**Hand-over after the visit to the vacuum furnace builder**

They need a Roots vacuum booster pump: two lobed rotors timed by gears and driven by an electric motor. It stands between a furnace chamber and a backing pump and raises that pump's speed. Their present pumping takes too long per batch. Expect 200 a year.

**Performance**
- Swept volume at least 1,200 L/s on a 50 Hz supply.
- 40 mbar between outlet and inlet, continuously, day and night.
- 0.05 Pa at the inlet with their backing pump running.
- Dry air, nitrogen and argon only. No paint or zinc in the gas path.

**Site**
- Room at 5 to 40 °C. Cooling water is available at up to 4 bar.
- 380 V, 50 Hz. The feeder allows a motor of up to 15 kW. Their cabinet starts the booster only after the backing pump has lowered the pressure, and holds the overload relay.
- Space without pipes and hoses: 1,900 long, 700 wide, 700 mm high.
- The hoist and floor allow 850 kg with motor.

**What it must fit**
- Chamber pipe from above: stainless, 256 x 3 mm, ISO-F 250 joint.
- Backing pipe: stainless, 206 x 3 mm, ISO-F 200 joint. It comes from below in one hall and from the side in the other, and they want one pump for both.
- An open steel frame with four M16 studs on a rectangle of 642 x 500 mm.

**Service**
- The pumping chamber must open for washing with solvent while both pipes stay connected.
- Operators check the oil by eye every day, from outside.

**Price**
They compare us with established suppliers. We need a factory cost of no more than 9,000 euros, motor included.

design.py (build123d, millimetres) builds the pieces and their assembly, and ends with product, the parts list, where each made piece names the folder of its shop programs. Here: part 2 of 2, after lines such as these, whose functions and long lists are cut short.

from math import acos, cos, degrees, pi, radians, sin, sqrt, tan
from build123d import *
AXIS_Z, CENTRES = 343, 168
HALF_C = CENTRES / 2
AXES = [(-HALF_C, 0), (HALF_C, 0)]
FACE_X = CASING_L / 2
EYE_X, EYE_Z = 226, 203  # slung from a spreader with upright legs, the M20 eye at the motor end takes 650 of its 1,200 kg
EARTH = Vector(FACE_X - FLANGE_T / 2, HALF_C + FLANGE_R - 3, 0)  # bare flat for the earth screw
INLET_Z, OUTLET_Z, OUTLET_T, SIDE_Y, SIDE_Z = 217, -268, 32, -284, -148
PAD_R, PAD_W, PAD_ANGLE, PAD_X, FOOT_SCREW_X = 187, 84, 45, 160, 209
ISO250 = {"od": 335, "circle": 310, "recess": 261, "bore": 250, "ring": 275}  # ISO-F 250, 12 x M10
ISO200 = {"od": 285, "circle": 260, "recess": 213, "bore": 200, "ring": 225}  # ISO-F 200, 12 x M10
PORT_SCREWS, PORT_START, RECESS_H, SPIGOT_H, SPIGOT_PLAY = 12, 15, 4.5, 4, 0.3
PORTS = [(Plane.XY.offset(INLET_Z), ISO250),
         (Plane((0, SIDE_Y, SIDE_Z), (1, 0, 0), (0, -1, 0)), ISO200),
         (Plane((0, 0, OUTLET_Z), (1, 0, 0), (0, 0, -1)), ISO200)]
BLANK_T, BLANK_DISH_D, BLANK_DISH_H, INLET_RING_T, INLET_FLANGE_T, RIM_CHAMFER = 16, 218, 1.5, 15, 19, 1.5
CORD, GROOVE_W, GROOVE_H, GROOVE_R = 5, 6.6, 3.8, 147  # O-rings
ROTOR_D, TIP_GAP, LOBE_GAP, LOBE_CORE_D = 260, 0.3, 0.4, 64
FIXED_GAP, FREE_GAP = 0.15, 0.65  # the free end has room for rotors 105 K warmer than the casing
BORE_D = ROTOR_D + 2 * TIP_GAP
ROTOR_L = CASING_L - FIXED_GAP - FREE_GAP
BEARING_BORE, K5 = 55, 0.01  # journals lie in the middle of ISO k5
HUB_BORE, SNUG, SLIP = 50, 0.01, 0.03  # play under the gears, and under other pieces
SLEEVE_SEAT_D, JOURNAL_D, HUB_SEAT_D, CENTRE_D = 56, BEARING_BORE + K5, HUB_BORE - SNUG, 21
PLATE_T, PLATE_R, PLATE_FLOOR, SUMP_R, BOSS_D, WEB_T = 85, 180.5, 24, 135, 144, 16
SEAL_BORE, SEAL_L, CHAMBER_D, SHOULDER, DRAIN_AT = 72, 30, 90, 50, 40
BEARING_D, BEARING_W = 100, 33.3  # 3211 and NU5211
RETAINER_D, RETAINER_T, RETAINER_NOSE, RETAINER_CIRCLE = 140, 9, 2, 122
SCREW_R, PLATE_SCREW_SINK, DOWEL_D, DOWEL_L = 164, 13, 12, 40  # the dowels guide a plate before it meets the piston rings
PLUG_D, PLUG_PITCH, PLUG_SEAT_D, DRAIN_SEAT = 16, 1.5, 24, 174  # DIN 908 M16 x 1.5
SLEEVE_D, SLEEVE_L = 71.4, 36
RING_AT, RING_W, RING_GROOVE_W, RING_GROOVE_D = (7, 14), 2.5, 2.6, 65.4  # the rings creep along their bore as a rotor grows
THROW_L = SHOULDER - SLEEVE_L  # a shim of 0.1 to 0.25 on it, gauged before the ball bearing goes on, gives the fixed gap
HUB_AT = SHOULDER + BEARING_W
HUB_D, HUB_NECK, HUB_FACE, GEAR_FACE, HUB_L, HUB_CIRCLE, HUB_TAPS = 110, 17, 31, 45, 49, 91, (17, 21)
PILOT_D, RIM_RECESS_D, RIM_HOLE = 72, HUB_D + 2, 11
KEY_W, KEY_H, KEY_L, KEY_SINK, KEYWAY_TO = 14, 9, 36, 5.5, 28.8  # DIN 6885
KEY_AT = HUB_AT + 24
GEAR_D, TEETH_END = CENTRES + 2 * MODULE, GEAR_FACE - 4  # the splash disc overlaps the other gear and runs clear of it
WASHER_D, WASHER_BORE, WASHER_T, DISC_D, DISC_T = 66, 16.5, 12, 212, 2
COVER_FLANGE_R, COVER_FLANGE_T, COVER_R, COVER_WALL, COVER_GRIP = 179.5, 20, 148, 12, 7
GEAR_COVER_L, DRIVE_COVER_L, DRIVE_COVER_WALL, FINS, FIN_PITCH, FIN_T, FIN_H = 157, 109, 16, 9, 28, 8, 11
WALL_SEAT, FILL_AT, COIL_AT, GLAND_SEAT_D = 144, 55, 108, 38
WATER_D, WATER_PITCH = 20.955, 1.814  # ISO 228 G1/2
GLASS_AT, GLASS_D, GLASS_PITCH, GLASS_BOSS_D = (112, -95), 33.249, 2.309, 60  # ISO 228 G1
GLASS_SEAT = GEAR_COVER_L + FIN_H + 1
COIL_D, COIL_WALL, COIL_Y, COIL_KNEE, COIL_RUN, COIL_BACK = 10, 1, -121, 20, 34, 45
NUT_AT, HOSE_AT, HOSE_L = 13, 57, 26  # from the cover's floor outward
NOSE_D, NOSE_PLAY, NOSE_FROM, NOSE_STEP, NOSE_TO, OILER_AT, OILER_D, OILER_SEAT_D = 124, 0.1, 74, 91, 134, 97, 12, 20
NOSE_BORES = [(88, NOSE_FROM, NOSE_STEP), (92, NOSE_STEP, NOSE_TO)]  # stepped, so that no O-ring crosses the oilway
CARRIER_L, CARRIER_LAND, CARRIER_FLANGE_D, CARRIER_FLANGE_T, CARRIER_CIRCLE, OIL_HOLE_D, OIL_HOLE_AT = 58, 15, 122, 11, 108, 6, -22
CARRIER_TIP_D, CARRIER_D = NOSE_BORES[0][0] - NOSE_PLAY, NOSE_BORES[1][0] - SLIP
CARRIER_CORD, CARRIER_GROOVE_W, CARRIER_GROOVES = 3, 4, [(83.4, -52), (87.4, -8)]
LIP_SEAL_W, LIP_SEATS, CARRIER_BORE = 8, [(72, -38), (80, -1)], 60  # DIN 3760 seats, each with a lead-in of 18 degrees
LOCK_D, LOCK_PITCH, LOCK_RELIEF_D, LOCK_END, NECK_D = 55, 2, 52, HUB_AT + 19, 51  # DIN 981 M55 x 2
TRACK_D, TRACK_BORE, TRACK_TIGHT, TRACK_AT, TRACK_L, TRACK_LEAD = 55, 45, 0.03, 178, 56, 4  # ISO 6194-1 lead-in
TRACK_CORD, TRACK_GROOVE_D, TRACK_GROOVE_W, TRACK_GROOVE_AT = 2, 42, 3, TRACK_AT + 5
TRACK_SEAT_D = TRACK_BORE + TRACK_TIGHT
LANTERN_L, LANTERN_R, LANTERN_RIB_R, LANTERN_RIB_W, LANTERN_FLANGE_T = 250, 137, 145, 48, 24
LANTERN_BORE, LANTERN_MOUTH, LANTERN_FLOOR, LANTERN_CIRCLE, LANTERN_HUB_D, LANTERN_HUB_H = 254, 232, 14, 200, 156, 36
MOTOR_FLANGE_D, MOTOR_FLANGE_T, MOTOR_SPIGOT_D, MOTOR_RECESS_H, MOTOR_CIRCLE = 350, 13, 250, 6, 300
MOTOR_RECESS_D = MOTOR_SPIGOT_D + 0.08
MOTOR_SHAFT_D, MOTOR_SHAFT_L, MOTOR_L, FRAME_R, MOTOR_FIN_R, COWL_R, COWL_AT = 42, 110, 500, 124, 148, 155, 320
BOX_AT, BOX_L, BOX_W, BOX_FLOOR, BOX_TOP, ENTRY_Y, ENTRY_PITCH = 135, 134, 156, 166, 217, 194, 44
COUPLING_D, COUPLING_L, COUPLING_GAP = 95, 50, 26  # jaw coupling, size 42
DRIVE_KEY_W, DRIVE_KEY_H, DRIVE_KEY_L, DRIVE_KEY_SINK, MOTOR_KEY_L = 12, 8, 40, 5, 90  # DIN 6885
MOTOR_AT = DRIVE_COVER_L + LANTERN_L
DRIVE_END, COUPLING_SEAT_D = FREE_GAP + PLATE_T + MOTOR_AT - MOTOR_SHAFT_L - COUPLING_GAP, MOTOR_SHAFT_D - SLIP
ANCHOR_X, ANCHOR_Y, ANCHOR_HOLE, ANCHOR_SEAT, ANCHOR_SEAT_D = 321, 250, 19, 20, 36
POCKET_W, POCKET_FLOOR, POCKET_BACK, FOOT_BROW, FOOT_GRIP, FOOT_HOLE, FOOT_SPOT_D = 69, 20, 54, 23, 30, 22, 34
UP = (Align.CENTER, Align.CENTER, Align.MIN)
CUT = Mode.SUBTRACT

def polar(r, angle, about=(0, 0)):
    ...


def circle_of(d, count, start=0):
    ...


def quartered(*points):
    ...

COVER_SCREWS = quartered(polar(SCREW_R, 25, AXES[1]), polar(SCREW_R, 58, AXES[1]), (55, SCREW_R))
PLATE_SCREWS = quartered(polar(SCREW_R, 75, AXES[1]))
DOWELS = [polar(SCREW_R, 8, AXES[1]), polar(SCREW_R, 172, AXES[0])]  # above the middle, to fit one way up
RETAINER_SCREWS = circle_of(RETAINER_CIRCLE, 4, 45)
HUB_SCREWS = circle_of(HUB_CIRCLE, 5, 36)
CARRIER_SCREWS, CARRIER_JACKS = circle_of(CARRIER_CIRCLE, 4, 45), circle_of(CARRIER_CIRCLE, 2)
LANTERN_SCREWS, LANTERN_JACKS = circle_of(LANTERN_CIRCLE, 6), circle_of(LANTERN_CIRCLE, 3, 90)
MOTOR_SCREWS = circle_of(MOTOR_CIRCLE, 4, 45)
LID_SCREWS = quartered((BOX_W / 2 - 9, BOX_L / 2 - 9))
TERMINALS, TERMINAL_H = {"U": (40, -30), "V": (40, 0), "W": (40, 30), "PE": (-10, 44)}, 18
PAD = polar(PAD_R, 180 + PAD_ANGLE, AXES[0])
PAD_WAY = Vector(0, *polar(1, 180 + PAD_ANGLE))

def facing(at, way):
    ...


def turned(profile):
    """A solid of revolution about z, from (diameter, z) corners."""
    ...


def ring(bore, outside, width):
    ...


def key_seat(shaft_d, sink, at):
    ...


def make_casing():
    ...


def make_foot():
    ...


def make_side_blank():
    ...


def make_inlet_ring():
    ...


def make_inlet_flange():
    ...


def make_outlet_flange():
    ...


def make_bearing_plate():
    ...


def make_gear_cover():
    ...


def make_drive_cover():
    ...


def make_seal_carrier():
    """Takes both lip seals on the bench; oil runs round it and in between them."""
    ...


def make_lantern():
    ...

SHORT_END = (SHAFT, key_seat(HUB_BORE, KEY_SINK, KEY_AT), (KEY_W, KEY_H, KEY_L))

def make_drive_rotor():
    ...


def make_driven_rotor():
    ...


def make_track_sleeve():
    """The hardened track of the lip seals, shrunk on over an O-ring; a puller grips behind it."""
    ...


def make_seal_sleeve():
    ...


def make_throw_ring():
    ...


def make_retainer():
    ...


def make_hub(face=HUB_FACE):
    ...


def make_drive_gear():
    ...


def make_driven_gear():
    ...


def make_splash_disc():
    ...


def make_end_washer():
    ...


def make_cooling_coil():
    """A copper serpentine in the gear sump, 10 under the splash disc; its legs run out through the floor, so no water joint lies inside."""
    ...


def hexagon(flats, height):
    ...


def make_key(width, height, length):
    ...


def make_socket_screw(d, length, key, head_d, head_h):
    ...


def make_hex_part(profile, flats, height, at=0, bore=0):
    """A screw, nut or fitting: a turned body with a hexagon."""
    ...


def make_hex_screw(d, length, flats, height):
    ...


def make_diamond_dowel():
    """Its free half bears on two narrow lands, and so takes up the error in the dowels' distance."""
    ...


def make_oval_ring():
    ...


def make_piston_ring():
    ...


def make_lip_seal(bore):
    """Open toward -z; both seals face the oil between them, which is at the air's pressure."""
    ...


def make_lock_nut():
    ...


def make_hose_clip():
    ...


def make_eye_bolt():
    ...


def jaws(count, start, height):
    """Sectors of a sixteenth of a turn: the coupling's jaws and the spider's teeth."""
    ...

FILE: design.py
def make_coupling_hub():
    with BuildPart() as p:
        add(turned([(MOTOR_SHAFT_D, -COUPLING_L), (75, -COUPLING_L), (75, -12), (COUPLING_D, -12), (COUPLING_D, 0), (MOTOR_SHAFT_D, 0)]))
        add(jaws(4, 11.25, COUPLING_GAP - 3))
        Box(MOTOR_SHAFT_D / 2 + 3.3, DRIVE_KEY_W, COUPLING_L, align=(Align.MIN, Align.CENTER, Align.MAX), mode=CUT)
        with Locations(facing((0, 0, -COUPLING_L / 2), (1, 0, 0))):
            Cylinder(4, COUPLING_D, align=UP, mode=CUT)
    return p.part


def make_spider():
    with BuildPart() as p:
        add(ring(46, 58, COUPLING_GAP))
        with Locations((0, 0, 3)):
            add(jaws(8, -11.25, COUPLING_GAP - 6))
    return p.part


BOX_PLANE = Plane((0, BOX_FLOOR, BOX_AT), (1, 0, 0), (0, 1, 0))
ENTRIES = [facing((-BOX_W / 2, ENTRY_Y, BOX_AT + side * ENTRY_PITCH / 2), (-1, 0, 0)) for side in (-1, 1)]


def make_motor():
    # Frame, end shield, fan cowl and terminal box as one solid
    fins_at = 62
    with BuildPart() as p:
        with BuildSketch(Plane.XY.offset(fins_at)):  # finned frame
            with GridLocations(0, 14, 1, 12):
                Rectangle(2 * MOTOR_FIN_R, 4)
            with GridLocations(14, 0, 10, 1):
                Rectangle(4, 2 * MOTOR_FIN_R)
        extrude(amount=COWL_AT - fins_at)
        add(turned([(0, fins_at), (2 * FRAME_R, fins_at), (2 * MOTOR_FIN_R, fins_at + 24), (2 * MOTOR_FIN_R, COWL_AT - 4), (0, COWL_AT - 4)]), mode=Mode.INTERSECT)
        add(turned([(0, -5), (MOTOR_SPIGOT_D - SLIP, -5), (MOTOR_SPIGOT_D - SLIP, 0), (MOTOR_FLANGE_D, 0), (MOTOR_FLANGE_D, MOTOR_FLANGE_T),
                    (220, MOTOR_FLANGE_T), (220, 40), (2 * FRAME_R + 8, 48), (2 * FRAME_R + 8, fins_at), (2 * FRAME_R + 1, fins_at),
                    (2 * FRAME_R + 1, COWL_AT + 50), (0, COWL_AT + 50)]))
        with Locations((0, 0, MOTOR_FLANGE_T)), PolarLocations(FRAME_R - 4, 4):  # ribs of the end shield
            Box(40, 10, fins_at - MOTOR_FLANGE_T, align=UP)
        with PolarLocations(FRAME_R + 8, 4, 45):
            with Locations((0, 0, fins_at + 8)):  # tie lugs
                Box(26, 26, COWL_AT - fins_at + 30, align=UP)
            with Locations((4, 0, 185)):  # pads for feet
                Box(30, 52, 190)
        with Locations(*[facing((*polar(MOTOR_FIN_R, a), 140), (*polar(1, a), 0)) for a in (45, 135)]):  # lifting bosses
            Cone(15, 12, 14, align=UP)
        with BuildSketch(Plane.XZ) as cowl:
            Polygon((0, COWL_AT + 45), (COWL_R - 2, COWL_AT + 45), (COWL_R - 2, COWL_AT), (COWL_R, COWL_AT), (COWL_R, COWL_AT + 105),
                    (FRAME_R - 2, MOTOR_L), (0, MOTOR_L), align=None)
            fillet([v for v in cowl.vertices() if v.X > 1 and v.Y > COWL_AT + 100], 30)
        revolve(axis=Axis.Z)
        with Locations(*[facing((*polar(COWL_R - 1, a), COWL_AT + 22), (*polar(1, a), 0)) for a in range(45, 360, 90)]):
            add(hexagon(10, 6))
        with Locations((0, 0, MOTOR_L)), GridLocations(20, 20, 7, 7):  # fan grille
            Box(15, 15, 6, mode=CUT)
        with BuildSketch(BOX_PLANE):  # terminal box
            RectangleRounded(BOX_W - 20, BOX_L - 14, 8)
        extrude(amount=-70)
        with BuildSketch(BOX_PLANE.offset(-4)):
            RectangleRounded(BOX_W, BOX_L, 8)
        extrude(amount=BOX_TOP - BOX_FLOOR + 4)
        with BuildSketch(BOX_PLANE):
            Rectangle(BOX_W - 14, BOX_L - 10)
            with Locations(*LID_SCREWS):
                Circle(8, mode=CUT)
        extrude(amount=BOX_TOP, mode=CUT)
        with Locations(BOX_PLANE), Locations(*TERMINALS.values()):
            add(turned([(0, 0), (16, 0), (16, TERMINAL_H), (6, TERMINAL_H), (6, TERMINAL_H + 12), (0, TERMINAL_H + 12)]))
        with Locations(BOX_PLANE.offset(BOX_TOP - BOX_FLOOR)), Locations(*LID_SCREWS):
            Hole(2.5, 14)
        with Locations(*ENTRIES):
            Hole(16, 8)
        with Locations(*MOTOR_SCREWS):
            Hole(9.25, MOTOR_FLANGE_T)
        Hole(25, 60)
    return p.part


def make_motor_shaft():
    with BuildPart() as p:
        add(turned([(0, -MOTOR_SHAFT_L), (MOTOR_SHAFT_D, -MOTOR_SHAFT_L), (MOTOR_SHAFT_D, 0), (49.9, 0), (49.9, 60), (0, 60)]))
        with Locations(key_seat(MOTOR_SHAFT_D, DRIVE_KEY_SINK, -MOTOR_SHAFT_L / 2)):
            add(make_key(DRIVE_KEY_W, DRIVE_KEY_H, MOTOR_KEY_L), mode=CUT)
    return p.part


def make_terminal_lid():
    with BuildPart() as p:
        with BuildSketch():
            RectangleRounded(BOX_W + 14, BOX_L + 12, 10)
        extrude(amount=4)
        with BuildSketch(Plane.XY.offset(4)):
            RectangleRounded(BOX_W - 4, BOX_L - 4, 36)
        extrude(amount=9, taper=30)
        with Locations(*LID_SCREWS):
            Hole(2.75)
    return p.part


if __name__ == "__main__":
    def z(at):
        return Pos(0, 0, at)

    centre = z(AXIS_Z)
    sides = [Rot(0, 0, 0), Rot(0, 0, 180)]
    plates = [centre * side * Plane.YZ.offset(FACE_X).location for side in sides[::-1]]
    gear_end, drive_end = covers = [plate * z(PLATE_T) for plate in plates]
    seats = [plate * Pos(x, 0) for plate, way in zip(plates, (1, -1)) for x in (way * HALF_C, -way * HALF_C)]
    rotors = [Pos((FIXED_GAP - FREE_GAP) / 2, y, AXIS_Z) * Plane.YZ.location * Rot(0, 0, a) for y, a in ((-HALF_C, 0), (HALF_C, 90))]
    shafts = [rotor * Rot(turn, 0, 0) * z(ROTOR_L / 2) for turn in (180, 0) for rotor in rotors]
    journals = [shaft * z(SHOULDER + shim) for shaft, shim in zip(shafts, (FIXED_GAP, FIXED_GAP, 0, 0))]
    short_ends, drive_shaft = (0, 1, 3), shafts[2]
    hubs = [journals[k] * z(BEARING_W) for k in short_ends]
    discs = [hubs[0] * z(GEAR_FACE), hubs[2] * z(HUB_FACE)]
    rim_screws = [hubs[1] * Pos(*xy, TEETH_END) for xy in HUB_SCREWS]
    drive = drive_end * Pos(-HALF_C, 0)
    carrier, oil_cup = drive * z(NOSE_TO), drive * facing((0, WALL_SEAT, OILER_AT), (0, 1, 0))
    motor = drive * z(MOTOR_AT)
    lid = motor * BOX_PLANE.offset(BOX_TOP - BOX_FLOOR).location
    terminals = {net: motor * BOX_PLANE.location * Pos(*xy, TERMINAL_H) for net, xy in TERMINALS.items()}
    couplings = [drive_shaft * z(DRIVE_END), motor * z(-MOTOR_SHAFT_L) * Rot(180, 0, 0)]
    inlet, *outlets = [centre * plane.location for plane, _ in PORTS]
    inlet_screws = [inlet * Pos(*at, INLET_RING_T + INLET_FLANGE_T) for at in circle_of(ISO250["circle"], PORT_SCREWS, PORT_START)]
    outlet_screws = [port * Pos(*at, BLANK_T) for port in outlets for at in circle_of(ISO200["circle"], PORT_SCREWS, PORT_START)]
    foot_screws = [centre * side * facing((x, *PAD), PAD_WAY) * z(FOOT_GRIP) for side in sides for x in (-FOOT_SCREW_X, FOOT_SCREW_X)]
    anchors = [Pos(*at, ANCHOR_SEAT) for at in quartered((ANCHOR_X, ANCHOR_Y))]
    water = [gear_end * facing((x, -WALL_SEAT, COIL_AT), (0, -1, 0)) for x in (HALF_C, -HALF_C)]
    earth = centre * facing(EARTH, (0, 1, 0))
    dowels = [[plate * Pos(*xy, s) * Rot(turn, 0, 0) for plate in plates for s, turn in ((0, 180), (PLATE_T, 0))] for xy in DOWELS]
    sunk = GROOVE_H - CORD / 2

    foot, plate, sleeve, throw_ring = make_foot(), make_bearing_plate(), make_seal_sleeve(), make_throw_ring()
    retainer, hub, disc, end_washer, diamond_dowel = make_retainer(), make_hub(), make_splash_disc(), make_end_washer(), make_diamond_dowel()
    # Each bearing is two rings; its balls or rollers count with the outer one
    inner_ring, outer_ring = ring(BEARING_BORE, 70, BEARING_W), turned([(70.2, 1), (86, 1), (86, 0), (BEARING_D, 0), (BEARING_D, BEARING_W),
                                                                   (86, BEARING_W), (86, BEARING_W - 1), (70.2, BEARING_W - 1)])
    oval_ring, piston_ring, eye_bolt, coupling_hub = make_oval_ring(), make_piston_ring(), make_eye_bolt(), make_coupling_hub()
    inlet_seal, outlet_seal = [Torus(port["ring"] / 2, CORD / 2) for port in (ISO250, ISO200)]
    key, drive_key = make_key(KEY_W, KEY_H, KEY_L), make_key(DRIVE_KEY_W, DRIVE_KEY_H, DRIVE_KEY_L)
    m5x12, m6x25, m8x25, m12x35, m12x90, m12x110, m20x60 = [make_socket_screw(d, length, flats, head, d) for d, length, flats, head in (
        (5, 12, 4, 8.5), (6, 25, 5, 10), (8, 25, 6, 13), (12, 35, 10, 18), (12, 90, 10, 18), (12, 110, 10, 18), (20, 60, 17, 30))]
    m8x12, m8x20, m10x35, m10x50, m16x35, m16x40 = [make_hex_screw(*size) for size in (
        (8, 12, 13, 5.3), (8, 20, 13, 5.3), (10, 35, 16, 6.4), (10, 50, 16, 6.4), (16, 35, 24, 10), (16, 40, 24, 10))]
    set_screw, plug = make_socket_screw(8, 12, 4, 0, 0), make_socket_screw(PLUG_D, 12, 8, 21, 3)
    washer8, washer10, washer16 = ring(8.4, 16, 1.6), ring(10.5, 20, 2), ring(17, 30, 3)
    nut6, nut16 = make_hex_part(None, 10, 5.2, bore=6), make_hex_part(None, 24, 14.8, bore=16)
    stud, spring_washer = Cylinder(8, 45, align=UP), ring(16.2, 27.4, 3.5) - Pos(12, 0, 0) * Box(12, 1, 8)
    glass = make_hex_part([(26, -14), (GLASS_D, -14), (GLASS_D, 0), (47, 0), (47, 3), (26, 3)], 41, 9, 3, 30)
    gland = make_hex_part([(16, -9), (WATER_D, -9), (WATER_D, 0), (36, 0), (36, 4), (18, 4), (18, 30), (COIL_D + 0.1, 30), (COIL_D + 0.1, 10), (13, 0)], 30, 9, 4, 18)
    coil_nut = make_hex_part([(COIL_D, 17), (22, 17), (22, HOSE_AT - NUT_AT), (COIL_D, HOSE_AT - NUT_AT)], 24, 34, 0, 18)
    hose_end, hose_clip = ring(COIL_D - 0.3, 19, HOSE_L), make_hose_clip()
    carrier_rings = [Torus((int(root) + CARRIER_CORD) / 2, CARRIER_CORD / 2) for root, _ in CARRIER_GROOVES]
    cable_gland = make_hex_part([(22, -7), (32, -7), (32, 0), (34, 0), (34, 26), (29, 32), (22, 32), (22, 12), (13.6, 12), (13.6, 4), (22, 4)], 36, 16, 4, 30)
    oiler = make_hex_part([(6, -10), (OILER_D, -10), (OILER_D, 0), (14, 0), (14, 8), (34, 10), (34, 12), (6, 12)], 17, 7, 0, 12)
    oiler_bowl = turned([(6, 12), (34, 12), (34, 30), (24, 35), (1.5, 35), (1.5, 33), (23, 33), (30, 29), (30, 13.5), (6, 13.5)])

    assembly = Compound(children=[
        centre * make_casing(),  # Casing-1
        *[side * Pos(0, -ANCHOR_Y) * foot for side in sides],  # Foot
        *[at * m20x60 for at in foot_screws],  # Foot screw
        *[at * z(-ANCHOR_SEAT) * stud for at in anchors],  # Anchor stud
        *[at * washer16 for at in anchors],  # Anchor washer
        *[at * z(3) * spring_washer for at in anchors],  # Anchor spring washer
        *[at * z(6.5) * nut16 for at in anchors],  # Anchor nut
        rotors[0] * make_drive_rotor(),  # Drive rotor-1
        rotors[1] * make_driven_rotor(),  # Driven rotor-1
        *[at * sleeve for at in shafts],  # Seal sleeve
        *[at * z(s - RING_W / 2) * piston_ring for at in shafts for s in RING_AT],  # Piston ring
        *[at * z(SLEEVE_L) * throw_ring for at in shafts],  # Throw ring
        *[at * plate for at in plates],  # Bearing plate
        *[at * z(s) * oval_ring for at in plates for s in (sunk, PLATE_T - sunk)],  # Body O-ring
        *[at * z(-DOWEL_L / 2) * Cylinder(DOWEL_D / 2, DOWEL_L, align=UP) for at in dowels[0]],  # Dowel
        *[at * diamond_dowel for at in dowels[1]],  # Diamond dowel
        *[at * Pos(*xy, -PLATE_SCREW_SINK) * m12x90 for at in covers for xy in PLATE_SCREWS],  # Plate screw
        *[at * inner_ring for at in journals[:2]],  # Ball bearing inner ring
        *[at * z(SHOULDER) * outer_ring for at in seats[:2]],  # Ball bearing outer ring
        *[at * inner_ring for at in journals[2:]],  # Roller bearing inner ring
        *[at * z(SHOULDER) * outer_ring for at in seats[2:]],  # Roller bearing outer ring
        *[at * z(SHOULDER + BEARING_W) * retainer for at in seats],  # Bearing retainer
        *[at * Pos(*xy, SHOULDER + BEARING_W + RETAINER_T) * m8x20 for at in seats for xy in RETAINER_SCREWS],  # Retainer screw with thread lock
        *[at * z(SHOULDER) * ring(BEARING_BORE + 0.1, 68, FIXED_GAP) for at in shafts[:2]],  # End gap shim
        *[shafts[k] * SHORT_END[1].location * key for k in short_ends],  # Rotor key
        hubs[0] * make_drive_gear(),  # Drive gear-1
        hubs[1] * make_driven_gear(),  # Driven gear-1
        *[at * washer8 for at in rim_screws],  # Rim washer
        *[at * z(1.6) * m8x25 for at in rim_screws],  # Rim screw with thread lock
        *[at * hub for at in hubs[1:]],  # Hub
        *[at * z(HUB_L) * end_washer for at in hubs],  # End washer
        *[at * z(HUB_L + WASHER_T) * m16x40 for at in hubs],  # End screw with thread lock
        *[at * disc for at in discs],  # Splash disc
        *[at * Pos(*xy, DISC_T) * m8x12 for at in discs for xy in HUB_SCREWS],  # Disc screw with thread lock
        drive_shaft * z(HUB_AT) * make_lock_nut(),  # Lock nut-1
        drive_shaft * z(TRACK_GROOVE_AT + TRACK_GROOVE_W / 2) * Torus((TRACK_GROOVE_D + TRACK_CORD) / 2, TRACK_CORD / 2),  # Track O-ring-1
        drive_shaft * z(TRACK_AT) * make_track_sleeve(),  # Track sleeve-1
        gear_end * make_gear_cover(),  # Gear cover-1
        drive_end * make_drive_cover(),  # Drive cover-1
        *[at * Pos(*xy, COVER_GRIP) * m12x110 for at in covers for xy in COVER_SCREWS],  # Cover screw
        gear_end * Pos(0, COIL_Y, COIL_AT) * make_cooling_coil(),  # Cooling coil-1
        *[at * gland for at in water],  # Coil connector
        *[at * z(NUT_AT) * coil_nut for at in water],  # Coil nut
        *[at * z(HOSE_AT) * hose_end for at in water],  # Hose end
        *[Pos((at * z(HOSE_AT + 18)).position) * hose_clip for at in water],  # Hose clip
        *[at * Pos(*GLASS_AT, s) * glass for at, s in zip(covers, (GLASS_SEAT, DRIVE_COVER_L))],  # Sight glass
        *[at * Pos(*GLASS_AT, s + 3) * Cylinder(15, 5, align=UP) for at, s in zip(covers, (GLASS_SEAT, DRIVE_COVER_L))],  # Sight glass pane
        *[at * facing((0, WALL_SEAT, FILL_AT), (0, 1, 0)) * plug for at in covers],  # Fill plug
        *[at * facing((0, -DRAIN_SEAT, DRAIN_AT), (0, -1, 0)) * plug for at in seats],  # Drain plug
        carrier * make_seal_carrier(),  # Seal carrier-1
        carrier * z(CARRIER_GROOVES[0][1]) * carrier_rings[0],  # Inner carrier O-ring-1
        carrier * z(CARRIER_GROOVES[1][1]) * carrier_rings[1],  # Outer carrier O-ring-1
        carrier * z(LIP_SEATS[0][1] + LIP_SEAL_W) * Rot(180, 0, 0) * make_lip_seal(LIP_SEATS[0][0]),  # Inner lip seal-1
        carrier * z(LIP_SEATS[1][1]) * make_lip_seal(LIP_SEATS[1][0]),  # Outer lip seal-1
        *[carrier * Pos(*xy, CARRIER_FLANGE_T) * m6x25 for xy in CARRIER_SCREWS],  # Carrier screw
        oil_cup * oiler,  # Seal oiler-1
        oil_cup * oiler_bowl,  # Seal oiler bowl-1
        drive * z(DRIVE_COVER_L) * make_lantern(),  # Lantern-1
        *[drive * Pos(*xy, DRIVE_COVER_L + LANTERN_FLOOR) * m12x35 for xy in LANTERN_SCREWS],  # Lantern screw
        couplings[0] * key_seat(MOTOR_SHAFT_D, DRIVE_KEY_SINK, -COUPLING_L / 2).location * drive_key,  # Coupling key-1
        motor * key_seat(MOTOR_SHAFT_D, DRIVE_KEY_SINK, -MOTOR_SHAFT_L / 2).location * make_key(DRIVE_KEY_W, DRIVE_KEY_H, MOTOR_KEY_L),  # Motor key-1
        *[at * coupling_hub for at in couplings],  # Coupling hub
        *[at * key_seat(MOTOR_SHAFT_D, DRIVE_KEY_SINK, -COUPLING_L / 2).location * z(DRIVE_KEY_H + 12) * set_screw for at in couplings],  # Set screw with thread lock
        couplings[0] * make_spider(),  # Coupling spider-1
        motor * make_motor(),  # Motor-1
        motor * make_motor_shaft(),  # Motor shaft-1
        *[motor * Pos(*xy, MOTOR_FLANGE_T) * m16x35 for xy in MOTOR_SCREWS],  # Motor screw
        *[motor * at * cable_gland for at in ENTRIES],  # Cable gland
        motor * ENTRIES[0] * turned([(0, 2), (13.66, 2), (13.66, 12), (18, 12), (18, 14), (0, 14)]),  # Gland plug-1
        *[at * z(1) * nut6 for at in terminals.values()],  # Terminal nut
        lid * make_terminal_lid(),  # Terminal box lid-1
        *[lid * Pos(*xy, 4) * m5x12 for xy in LID_SCREWS],  # Lid screw
        *[at * z(sunk) * outlet_seal for at in outlets],  # Outlet O-ring
        outlets[0] * make_side_blank(),  # Side blank-1
        outlets[1] * make_outlet_flange(),  # Outlet counter flange-1
        *[at * washer10 for at in outlet_screws],  # Outlet washer
        *[at * z(2) * m10x35 for at in outlet_screws],  # Outlet screw
        *[inlet * z(s + sunk) * inlet_seal for s in (0, INLET_RING_T)],  # Inlet O-ring
        inlet * make_inlet_ring(),  # Inlet ring-1
        inlet * z(INLET_RING_T) * make_inlet_flange(),  # Inlet counter flange-1
        *[at * washer10 for at in inlet_screws],  # Inlet washer
        *[at * z(2) * m10x50 for at in inlet_screws],  # Inlet screw
        earth * z(1) * ring(8.4, 15, 0.8),  # Earth lock washer-1
        earth * z(1.8) * m8x12,  # Earth screw-1
        *[Pos(x, 0, AXIS_Z + EYE_Z) * Rot(0, 0, a) * eye_bolt for x, a in ((-EYE_X, 90), (EYE_X, 0))],  # Lifting eye
    ])

    GREEN = "#a3b3a4 paint"  # outside only: all that meets gas or oil stays bare
    LEFT, RIGHT, FRONT, BACK, ABOVE, BELOW = (-1, 0, 0), (1, 0, 0), (0, -1, 0), (0, 1, 0), (0, 0, 1), (0, 0, -1)
    MOTOR = "three-phase motor IEC 160M B5 11 kW 380 V 50 Hz 2930 rpm"
    ROTORS, OILER = ["Drive rotor-1", "Driven rotor-1"], "vented oil cup M12x1.5 with clear bowl"
    CORES = [("U", "brown", 21), ("V", "black", 21), ("W", "grey", 21), ("PE", "green-yellow", 0)]

    def n(name, *numbers):
        return [f"{name}-{k}" for k in numbers]

    def run(name, count, batch=0):
        return n(name, *range(batch * count + 1, (batch + 1) * count + 1))

    def made(name, material, finish):
        return {name: {"folder": name.lower().replace(" ", "_"), "material": material, "finish": finish}}

    def thread(d, pitch, start, end, male=True, at=Pos()):
        return {"male": male, "d": d, "pitch": pitch, "from": (at * z(start)).position, "to": (at * z(end)).position}

    def put(copies, way, travel):
        return {"put": [copies] if isinstance(copies, str) else copies, "from": way, "travel": travel}

    def on_rotor(k):
        once = ("Ball bearing inner ring", "Roller bearing inner ring", "End gap shim", "Splash disc")
        keyed = [c for name in ("Rotor key", "End washer", "End screw with thread lock") for c in n(name, *range(k, 2 * k))]
        return [ROTORS[k - 1], *n("Seal sleeve", k, k + 2), *n("Throw ring", k, k + 2), *[f"{name}-{k}" for name in once], *keyed,
                *run("Disc screw with thread lock", 5, k - 1)]

    def dowel_pair(k):
        return [f"Dowel-{k}", f"Diamond dowel-{k}"]

    def close_end(k, way, bearing, shims, reach, *nuts):
        """Seals, plate, bearings and retainers of one end; the plate takes its dowels and O-ring on the bench."""
        inward = -Vector(way)
        return [put(run("Seal sleeve", 2, k), way, reach), *[put(n("Piston ring", 4 * k + j, 4 * k + j + 2), way, reach) for j in (1, 2)],
                {"group": f"plate {k + 1}", "steps": [{"put": [f"Bearing plate-{k + 1}"]}, put(dowel_pair(2 * k + 1), inward, 30),
                                                      put(dowel_pair(2 * k + 2), way, 30), put(f"Body O-ring-{2 * k + 1}", inward, 30)]},
                put(f"@plate {k + 1}", way, reach + 20), put(run("Plate screw", 4, k), way, 110),
                *[put(copies, way, reach) for copies in (run("Throw ring", 2, k), *shims)],
                *[put([f"{bearing} inner ring-{j}", f"{bearing} outer ring-{j}"], way, reach) for j in (1, 2)],
                *[put(nut, way, reach) for nut in nuts],  # tightened and locked before the retainer shuts it in
                put(run("Bearing retainer", 2, k), way, reach), put(run("Retainer screw with thread lock", 8, k), way, 60)]

    def clamp_end(k, way, *ends):
        return [put(n("End washer", *ends), way, 20), put(n("End screw with thread lock", *ends), way, 50), put(f"Splash disc-{k + 1}", way, 50),
                put(run("Disc screw with thread lock", 5, k), way, 30), put(f"Body O-ring-{2 * k + 2}", way, 240)]

    def close_outlet(k, way, plate):
        return [put(copies, way, 90) for copies in (f"Outlet O-ring-{k + 1}", plate, run("Outlet washer", 12, k), run("Outlet screw", 12, k))]

    def dowel_holes(places, zone=0.06):
        return [{"at": list(at), "size": "H7", "position": zone} for at in places]

    def fit(d, at, size, x=0, **more):
        return {"at": [x, d / 2, at], "size": size, **more}

    def rotor_limits(*motor_end):
        """Journals, gear seat, lobe ends, tips and waists."""
        end, waist = ROTOR_L / 2, CENTRES - ROTOR_D / 2 - LOBE_GAP
        return {"features": [*[fit(JOURNAL_D, way * (end + SHOULDER + 10), "js5", ra=0.4) for way in (-1, 1)],
                             fit(HUB_SEAT_D, -end - KEY_AT, "js5", position=0.035), *[fit(d, end + at, "js5", position=0.035) for d, at in motor_end],
                             *[{"at": [HALF_C / 2, 0, way * end], "place": 0.02} for way in (-1, 1)],
                             *[{"at": [x, y, 0], "size": "js8", "position": 0.08} for way in (-1, 1) for x, y in ((way * ROTOR_D / 2, 0), (0, way * waist))]]}

    def hose(k, name, heading):
        """Cooling water from the plant; the hose drops from the coil's leg and runs off under the pump."""
        top, way = (water[k] * z(HOSE_AT + HOSE_L)).position, Vector(polar(1, heading))
        return {"name": name, "ends": {"pump": {"on": "Cooling coil-1", "by": "fitting", "at": top, "out": BELOW},
                                       "plant": {"by": "open", "at": top + way * 210 + Vector(0, 0, -78), "out": -way}},
                "runs": [["pump", 258, top + way * 24 + Vector(0, 0, -56), "plant"]],
                "cables": [{"kind": "black water hose", "d": 19, "from": "pump", "to": "plant"}]}

    entry = (motor * ENTRIES[1]).position
    conduit = [entry + Vector(at) for at in ((4, -85, -25), (12, -100, -100), (12, -90, -190), (-12, -78, -320))]
    supply = {  # fuses, contactor, 21 A overload relay and the backing pump's interlock are in the plant's cabinet
        "name": "Motor supply", "after": "Motor screw-4",
        "ends": {"mains": {"by": "open", "at": entry + Vector(-80, -68, -500), "out": (0.35, 0, 0.94)},
                 "strip": {"by": "strip", "at": entry + Vector(0, 18, 0), "along": BACK},
                 **{net: {"on": "Motor-1", "by": "ring M6", "at": at.position, "out": RIGHT if net == "PE" else FRONT, "row": ABOVE} for net, at in terminals.items()}},
        "holds": {"gland": {"by": "Cable gland-2", "at": entry + Vector(0, -8, 0), "along": BACK}, "cuff": {"at": entry + Vector(0, -36, 0), "along": BACK}},
        "runs": [{"via": ["cuff", 600, *conduit, "mains"], "cover": "conduit 26"}, ["cuff", 28, "gland", 26, "strip"],
                 *[["strip", length, net] for net, length in zip(terminals, (95, 100, 110, 85))]],
        "cables": [{"kind": "4x6 cable", "d": 13.6, "from": "mains", "to": "strip", "cores": [[net, net, net, colour, amps] for net, colour, amps in CORES]}],
        "wires": [[net, f"strip.{net}", f"{net}.1", f"6 mm2 {colour}", amps] for net, colour, amps in CORES],
    }
    bond = {
        "name": "Casing earth", "after": "Hose clip-2",
        "ends": {"casing": {"on": "Casing-1", "by": "ring M8", "at": earth.position, "out": BELOW, "row": BACK},
                 "plant": {"by": "open", "at": earth.position + Vector(0, 40, -320), "out": ABOVE}},
        "runs": [["casing", 315, earth.position + Vector(0, 28, -160), "plant"]], "wires": [["PE", "plant.1", "casing.1", "6 mm2 green-yellow"]],
    }
    port_plates = ["Side blank-1", "Inlet ring-1", "Inlet counter flange-1", "Outlet counter flange-1"]
    plug_piece = {"bought": "screw plug DIN 908 M16x1.5 with FKM seal", "material": "steel", "finish": GREEN, "threads": [thread(PLUG_D, PLUG_PITCH, 0, -12)]}
    product = {
        "name": "Roots vacuum booster pump",
        "yearly": 200,
        "pieces": {
            **made("Casing", "cast iron", GREEN), **made("Foot", "cast iron", GREEN), **made("Bearing plate", "cast iron", GREEN),
            **made("Gear cover", "cast iron", GREEN), **made("Drive cover", "cast iron", GREEN), **made("Lantern", "cast iron", GREEN),
            **made("Side blank", "mild steel S235", GREEN), **made("Inlet ring", "stainless steel 304", "stainless steel"),
            **made("Inlet counter flange", "stainless steel 304", "stainless steel"),
            **made("Outlet counter flange", "stainless steel 304", "stainless steel"),
            **made("Drive rotor", "ductile iron", "steel"), **made("Driven rotor", "ductile iron", "steel"), **made("Seal carrier", "steel C45", "steel"),
            **made("Drive gear", "alloy steel 42CrMo4", "steel"), **made("Driven gear", "alloy steel 42CrMo4", "steel"),
            **made("Track sleeve", "alloy steel 42CrMo4", "steel"), **made("Hub", "steel C45", "steel"), **made("Seal sleeve", "steel C45", "steel"),
            **made("Throw ring", "steel C45", "steel"), **made("Bearing retainer", "mild steel S235", "steel"),
            **made("End washer", "steel C45", "steel"), **made("Splash disc", "steel DC01", "steel"), **made("Cooling coil", "copper", "copper"),
            "Motor": {"bought": MOTOR, "material": "cast iron", "finish": GREEN, "grams": 105000,
                      "threads": [*[thread(32, 1.5, 0, -7, False, at) for at in ENTRIES],
                                  *[thread(6, 1, 0, 12, True, BOX_PLANE.location * Pos(*xy, TERMINAL_H)) for xy in TERMINALS.values()],
                                  *[thread(5, 0.8, 0, -14, False, BOX_PLANE.location * Pos(*xy, BOX_TOP - BOX_FLOOR)) for xy in LID_SCREWS]]},
            "Motor shaft": {"bought": MOTOR, "material": "steel", "finish": "steel"},
            "Terminal box lid": {"bought": "terminal box lid with gasket, frame 160", "material": "aluminium", "finish": GREEN},
            "Cable gland": {"bought": "cable gland M32x1.5", "material": "PA6", "finish": "#b4bfb4 plastic", "threads": [thread(32, 1.5, 0, -7)]},
            "Gland plug": {"bought": "sealing plug for cable gland M32", "material": "PA6", "finish": "black plastic"},
            "Coupling hub": {"bought": "jaw coupling hub, size 42, bore 42 with keyway", "material": "cast iron", "finish": "blackened steel",
                             "threads": [thread(8, 1.25, 37.5, 24.3, False, facing((0, 0, -COUPLING_L / 2), RIGHT))]},
            "Coupling spider": {"bought": "jaw coupling spider, size 42, 92 Shore A", "material": "rubber PU", "finish": "orange plastic"},
            **{f"Ball bearing {r} ring": {"bought": "double-row angular contact ball bearing 3211, 55x100x33.3", "material": "steel"} for r in ("inner", "outer")},
            **{f"Roller bearing {r} ring": {"bought": "cylindrical roller bearing NU5211, 55x100x33.3", "material": "steel"} for r in ("inner", "outer")},
            "Lock nut": {"bought": "self-locking shaft nut KMK 11, M55x2", "material": "steel", "threads": [thread(LOCK_D, LOCK_PITCH, 0, 14, False)]},
            "Piston ring": {"bought": "piston ring 72x66x2.5, outward springing", "material": "cast iron", "flexible": True},
            "Inner lip seal": {"bought": "pressure shaft seal 55x72x8 FKM, 2 bar", "material": "rubber FKM", "finish": "brown rubber"},
            "Outer lip seal": {"bought": "shaft seal DIN 3760 A 55x80x8 FKM", "material": "rubber FKM", "finish": "brown rubber"},
            "Body O-ring": {"bought": "FKM O-ring 395 x 5", "material": "rubber FKM", "finish": "black rubber"},
            "Outlet O-ring": {"bought": "ORING 220x5", "material": "rubber FKM"},
            "Inlet O-ring": {"bought": "ORING 270x5", "material": "rubber FKM"},
            **{f"{name} O-ring": {"bought": f"ORING {size}", "material": "rubber FKM"}
               for name, size in (("Inner carrier", "83x3"), ("Outer carrier", "87x3"), ("Track", "42x2"))},
            "Sight glass": {"bought": "oil sight glass G1 with FKM seal", "material": "brass", "finish": "brass", "threads": [thread(GLASS_D, GLASS_PITCH, 0, -12)]},
            "Sight glass pane": {"bought": "oil sight glass G1 with FKM seal", "material": "glass", "finish": "clear"},
            "Fill plug": plug_piece, "Drain plug": plug_piece,
            "Seal oiler": {"bought": OILER, "material": "brass", "finish": "nickel", "threads": [thread(OILER_D, 1.5, 0, -10)]},
            "Seal oiler bowl": {"bought": OILER, "material": "glass", "finish": "clear"},
            "Coil connector": {"bought": "bored-through compression connector 10 x G1/2 with copper seal", "material": "brass", "finish": GREEN,
                               "threads": [thread(WATER_D, WATER_PITCH, 0, -9), thread(18, 1.5, NUT_AT, 30)]},
            "Coil nut": {"bought": "long compression nut M18x1.5 with ferrule for 10 mm tube", "material": "brass", "finish": "nickel",
                         "threads": [thread(18, 1.5, 0, 17, False)]},
            "Hose end": {"bought": "water hose 10 x 19", "material": "rubber EPDM", "finish": "black rubber"},  # the length that lies over the leg
            "Hose clip": {"bought": "worm-drive hose clip DIN 3017 12-22", "material": "stainless steel", "finish": "stainless steel"},
            "Lifting eye": {"bought": "eye bolt DIN 580 M20", "material": "steel", "finish": "zinc steel", "threads": [thread(20, 2.5, 0, -30)]},
            "Rotor key": {"bought": "parallel key DIN 6885 A 14x9x36", "material": "steel"},
            "Coupling key": {"bought": "parallel key DIN 6885 A 12x8x40", "material": "steel"},
            "Motor key": {"bought": "parallel key DIN 6885 A 12x8x90", "material": "steel"},
            "End gap shim": {"bought": "shim ring DIN 988 55x68x0.15", "material": "steel"},
            "Diamond dowel": {"bought": "hardened diamond locating pin 12 m6 x 40", "material": "steel"},
            "Dowel": {"bought": "ISO2338 12x40"}, "Set screw with thread lock": {"bought": "ISO4026 M8x12"}, "Terminal nut": {"bought": "ISO4032 M6"},
            "Foot screw": {"bought": "ISO4762 M20x60", "finish": GREEN}, "Cover screw": {"bought": "ISO4762 M12x110", "finish": GREEN},
            "Plate screw": {"bought": "ISO4762 M12x90"}, "Lantern screw": {"bought": "ISO4762 M12x35"}, "Lid screw": {"bought": "ISO4762 M5x12"},
            "Rim screw with thread lock": {"bought": "ISO4762 M8x25", "finish": "blackened steel"},
            "Rim washer": {"bought": "ISO7089 M8", "finish": "blackened steel"}, "Carrier screw": {"bought": "ISO4762 M6x25"},
            "Retainer screw with thread lock": {"bought": "ISO4017 M8x20", "finish": "blackened steel"},
            "Disc screw with thread lock": {"bought": "ISO4017 M8x12", "finish": "blackened steel"},
            "End screw with thread lock": {"bought": "ISO4017 M16x40", "finish": "blackened steel"},
            "Earth screw": {"bought": "ISO4017 M8x12"},
            "Earth lock washer": {"bought": "serrated lock washer DIN 6798 A 8.4", "material": "steel", "finish": "zinc steel"},
            "Motor screw": {"bought": "ISO4017 M16x35", "finish": GREEN},
            "Outlet screw": {"bought": "ISO4017 M10x35"}, "Outlet washer": {"bought": "ISO7089 M10"},
            "Inlet screw": {"bought": "ISO4017 M10x50"}, "Inlet washer": {"bought": "ISO7089 M10"},
            "Anchor stud": {"bought": "weld stud ISO 13918 PD M16x45", "material": "steel", "finish": "blackened steel", "threads": [thread(16, 2, 14, 45)]}, "Anchor washer": {"bought": "ISO7089 M16"},
            "Anchor spring washer": {"bought": "spring washer DIN 127 B16", "material": "steel", "finish": "zinc steel"}, "Anchor nut": {"bought": "ISO4032 M16"},
        },
        "bodies": {
            "frame": ["Casing-1"],
            "drive rotor": [*on_rotor(1), "Drive gear-1", "Lock nut-1", "Track sleeve-1", "Track O-ring-1",
                            "Coupling key-1", "Motor key-1", *run("Coupling hub", 2), *run("Set screw with thread lock", 2), "Coupling spider-1", "Motor shaft-1"],
            "driven rotor": [*on_rotor(2), "Driven gear-1", *run("Hub", 2), *run("Rim washer", 5), *run("Rim screw with thread lock", 5)],
        },
        "joins": [
            *[[f"{kind} bearing inner ring-{k}", ROTORS[k - 1], "press"] for kind in ("Ball", "Roller") for k in (1, 2)],
            ["Track sleeve-1", "Drive rotor-1", "press"],
            *[[dowel, f"Bearing plate-{k // 2 + 1}", "press"] for k in range(4) for dowel in dowel_pair(k + 1)],
            *[[seal, f"Bearing plate-{k + 1}", "press"] for k in (0, 1) for seal in run("Piston ring", 4, k)],  # they spring out against the bore
            *[[seal, "Seal carrier-1", "press"] for seal in ("Inner lip seal-1", "Outer lip seal-1")],
            ["Gland plug-1", "Cable gland-1", "press"],  # the gland's nut squeezes its seal round the plug
            *[[nut, "Cooling coil-1", "crimp"] for nut in run("Coil nut", 2)],  # the nut swages its ferrule onto the tube
            *[join for k in (1, 2) for join in ([f"Hose end-{k}", "Cooling coil-1", "press"], [f"Hose clip-{k}", f"Hose end-{k}", "clamp"])],
        ],
        "joints": [{"name": "drive", "type": "hinge", "on": "frame", "moves": "drive rotor", "at": [0, -HALF_C, AXIS_Z], "axis": RIGHT},
                   {"name": "driven", "type": "hinge", "on": "frame", "moves": "driven rotor", "at": [0, HALF_C, AXIS_Z], "axis": RIGHT}],
        "couples": [{"follows": "driven", "drive": "drive", "ratio": -1, "between": ["Driven gear-1", "Drive gear-1"]}],
        "order": [
            {"put": ["Casing-1"]},  # the foot screws are tightened with both soles on a surface plate
            *[put(copies, (0, way * PAD_WAY.Y, PAD_WAY.Z), 60) for k, way in enumerate((1, -1)) for copies in (f"Foot-{k + 1}", run("Foot screw", 2, k))],
            put("Drive rotor-1", RIGHT, 700), put("Driven rotor-1", LEFT, 800),
            *close_end(0, LEFT, "Ball bearing", run("End gap shim", 2), 140), *close_end(1, RIGHT, "Roller bearing", [], 320, "Lock nut-1"),
            *[{"put": [f"Rotor key-{k + 1}"], "path": [[0, 0, 10] if k else [0, 10, 0], [60 if k > 1 else -60, 0, 0]]} for k in range(3)],
            put("Hub-1", LEFT, 60), put("Hub-2", RIGHT, 60),
            {"group": "gears", "steps": [{"put": ["Drive gear-1"]}, put("Driven gear-1", BACK, 20)]}, put("@gears", LEFT, 60),
            *clamp_end(0, LEFT, 1, 2), *clamp_end(1, RIGHT, 3),
            put(run("Rim washer", 5), LEFT, 40), put(run("Rim screw with thread lock", 5), LEFT, 60),  # tightened with feelers between the lobes
            put("Track O-ring-1", RIGHT, 140), put("Track sleeve-1", RIGHT, 140),

            {"group": "gear cover", "steps": [{"put": ["Gear cover-1"]}, {"put": ["Cooling coil-1"], "path": [[0, 0, 100], [170, 0, 0]]},
                                              put(run("Coil connector", 2), BELOW, 100), put(run("Coil nut", 2), BELOW, 80)]},
            put("@gear cover", LEFT, 100), put(run("Cover screw", 12), LEFT, 130),
            put("Drive cover-1", RIGHT, 250), put(run("Cover screw", 12, 1), RIGHT, 130),
            {"group": "seals", "steps": [{"put": ["Seal carrier-1"]}, put("Inner lip seal-1", RIGHT, 60), put("Outer lip seal-1", RIGHT, 30),
                                         put("Outer carrier O-ring-1", LEFT, 60), put("Inner carrier O-ring-1", LEFT, 20)]},
            put("@seals", RIGHT, 160), put(run("Carrier screw", 4), RIGHT, 40),
            put("Lantern-1", RIGHT, 140), put(run("Lantern screw", 6), RIGHT, 280),
            {"put": ["Coupling key-1"], "path": [[0, 15, 0], [200, 0, 0]]}, put("Coupling hub-1", RIGHT, 200),
            {"put": ["Set screw with thread lock-1"], "path": [[0, 30, 0], [200, 0, 0]]}, put("Coupling spider-1", RIGHT, 160),
            {"group": "motor", "steps": [{"put": ["Motor-1", "Motor shaft-1"]}, put("Motor key-1", BACK, 20), put("Coupling hub-2", LEFT, 70),
                                         put("Set screw with thread lock-2", BACK, 30), put(run("Cable gland", 2), FRONT, 30), put("Gland plug-1", FRONT, 40)]},
            put("@motor", RIGHT, 160), *[{"put": [f"Motor screw-{k + 1}"], "path": [[37, 0, 0], [0, *at]]} for k, at in enumerate(MOTOR_SCREWS)],
            put(run("Terminal nut", 4), ABOVE, 50), put("Terminal box lid-1", ABOVE, 40), put(run("Lid screw", 4), ABOVE, 30),
            *close_outlet(0, FRONT, "Side blank-1"), *close_outlet(1, BELOW, "Outlet counter flange-1"),
            put("Inlet O-ring-1", ABOVE, 30), put("Inlet ring-1", ABOVE, 30), put("Inlet O-ring-2", ABOVE, 30), put("Inlet counter flange-1", ABOVE, 30),
            put(run("Inlet washer", 12), ABOVE, 20), put(run("Inlet screw", 12), ABOVE, 70), put(run("Lifting eye", 2), ABOVE, 50),
            put(["Sight glass-1", "Sight glass pane-1"], LEFT, 30), put(["Sight glass-2", "Sight glass pane-2"], RIGHT, 30),
            put(run("Drain plug", 4), BELOW, 30), put(run("Fill plug", 2), ABOVE, 30), put(["Seal oiler-1", "Seal oiler bowl-1"], ABOVE, 30),
            put(run("Hose end", 2), BELOW, 30), put(run("Hose clip", 2), BELOW, 30),
            put("Earth lock washer-1", BACK, 40), put("Earth screw-1", BACK, 40),
            put(run("Anchor stud", 4), BELOW, 60),  # they are welded to the plant's frame, and the pump is lowered onto them
            *[put(run(f"Anchor {part}", 4), ABOVE, 60) for part in ("washer", "spring washer", "nut")],
        ],
        "harnesses": [supply, bond, hose(0, "Water in", 0), hose(1, "Water out", -35)],
        "tolerances": {
            "Casing": {"general": "ISO 2768-mK", "datums": [[-FACE_X, 0, GROOVE_R], *[[0, y + way * BORE_D / 2, 0] for (y, _), way in zip(AXES, (-1, 1))]],
                       "features": [{"at": [FACE_X, 0, GROOVE_R], "place": 0.06}, *dowel_holes([(x, *at) for x in (8 - FACE_X, FACE_X - 8) for at in DOWELS], 0.07),
                                    *[{"at": [0, way * (HALF_C + BORE_D / 2), 0], "size": "H7", "position": 0.06, "ra": 1.6} for way in (-1, 1)]]},
            "Bearing plate": {"general": "ISO 2768-mK",
                              "features": [*[{"at": [x, BEARING_D / 2 - 2, SHOULDER], "place": 0.03} for x, _ in AXES],
                                           *[fit(BEARING_D, SHOULDER + 15, "H6", x, position=0.04, ra=0.8) for x, _ in AXES],
                                           *[fit(SEAL_BORE, SEAL_L / 2, "H7", x, position=0.05, ra=0.8) for x, _ in AXES],
                                           *dowel_holes((x, y, 10) for x, y in DOWELS)]},
            "Drive rotor": rotor_limits((TRACK_SEAT_D, TRACK_AT + 20), (COUPLING_SEAT_D, DRIVE_END - 20)),
            "Driven rotor": rotor_limits((HUB_SEAT_D, KEY_AT)),
            **{name: {"datums": [[0, 31, 0]], "features": [{"at": [0, 31, width], "place": 0.01}, fit(SLEEVE_SEAT_D + SLIP, width / 2, "JS7")]}
               for name, width in (("Seal sleeve", SLEEVE_L), ("Throw ring", THROW_L))},
            "Drive gear": {"features": [fit(HUB_BORE, HUB_NECK, "H6")]},
            "Driven gear": {"features": [fit(PILOT_D, TEETH_END - 4, "H6")]},
            "Hub": {"features": [fit(HUB_BORE, HUB_NECK, "H6"), fit(PILOT_D - SNUG, TEETH_END - 4, "js5", position=0.01)]},
            "Track sleeve": {"features": [fit(TRACK_BORE, TRACK_L / 2, "H6"), fit(TRACK_D, TRACK_L / 2, "h8", position=0.01, ra=0.4)]},
            "Seal carrier": {"features": [fit(CARRIER_D, -3, "js7"), *[fit(d, at + 4, "H8", position=0.05, ra=1.6) for d, at in LIP_SEATS]]},
            "Lantern": {"features": [{"at": [d / 2, 0, at], "size": "H7", "position": 0.05} for d, at in ((NOSE_D, 10), (MOTOR_RECESS_D, LANTERN_L - 3))]},
            "Gear cover": {"features": dowel_holes((x, y, 10) for x, y in DOWELS)},
            "Drive cover": {"features": [*dowel_holes((x, y, 10) for x, y in DOWELS),
                                         *[fit(d, high - 8, "H7", -HALF_C, position=0.04) for d, _, high in NOSE_BORES]]},
        },
        "fills": [{"in": "Gear cover-1", "of": "mineral oil", "litres": 2.4}, {"in": "Drive cover-1", "of": "mineral oil", "litres": 1.8},
                  {"in": "Seal oiler bowl-1", "of": "mineral oil", "litres": 0.005}],  # cold, with room to expand; 0.1 more fill oilway and seal carrier
        "spec": {
            "mates": [["Casing-1", name, (centre * plane.location).position, plane.z_dir]
                      for (plane, _), name in zip(PORTS, ("ISO-F250 flange", "ISO-F200 flange", "ISO-F200 flange"))],
            "vacuum": ["Casing-1", *run("Bearing plate", 2), "Gear cover-1", "Drive cover-1", *port_plates],
            "wetted": ["Casing-1", *ROTORS, *run("Bearing plate", 2), *run("Seal sleeve", 4), *run("Piston ring", 8), *port_plates,
                       *n("Body O-ring", 1, 3), *run("Inlet O-ring", 2), *run("Outlet O-ring", 2)],
            "meets": ["air", "N2", "Ar"], "mbar": 0.0005, "range_c": [5, 40], "rpm": 2930, "volts": 380, "watts": 11000, "grams": 765000,  # mbar: with a backing pump
            # The casing's 1 bar presses from outside, and the gas in its passages is under vacuum
            "loads": [{"joint": "drive", "newton_metres": 36}, {"in": "Casing-1", "bar": 1}, {"in": "Cooling coil-1", "bar": 4}],
            "flows": [{"of": "water", "bar": 4, "in": (water[0] * z(75)).position, "out": (water[1] * z(75)).position, "bore": 7},
                      *[{"of": "air", "bar": 1, "in": [0, 0, AXIS_Z + above], "out": [0, 0, AXIS_Z + below]}  # to the rotors, and on from them
                        for above, below in ((INLET_Z, ROTOR_D / 2), (-ROTOR_D / 2, OUTLET_Z + 10))]],
        },
        "show": [{"move": {"drive": 1080}, "seconds": 6, "steady": True}],
        "stands": False, "mounted": [*run("Foot", 2), *run("Anchor stud", 4)],
    }
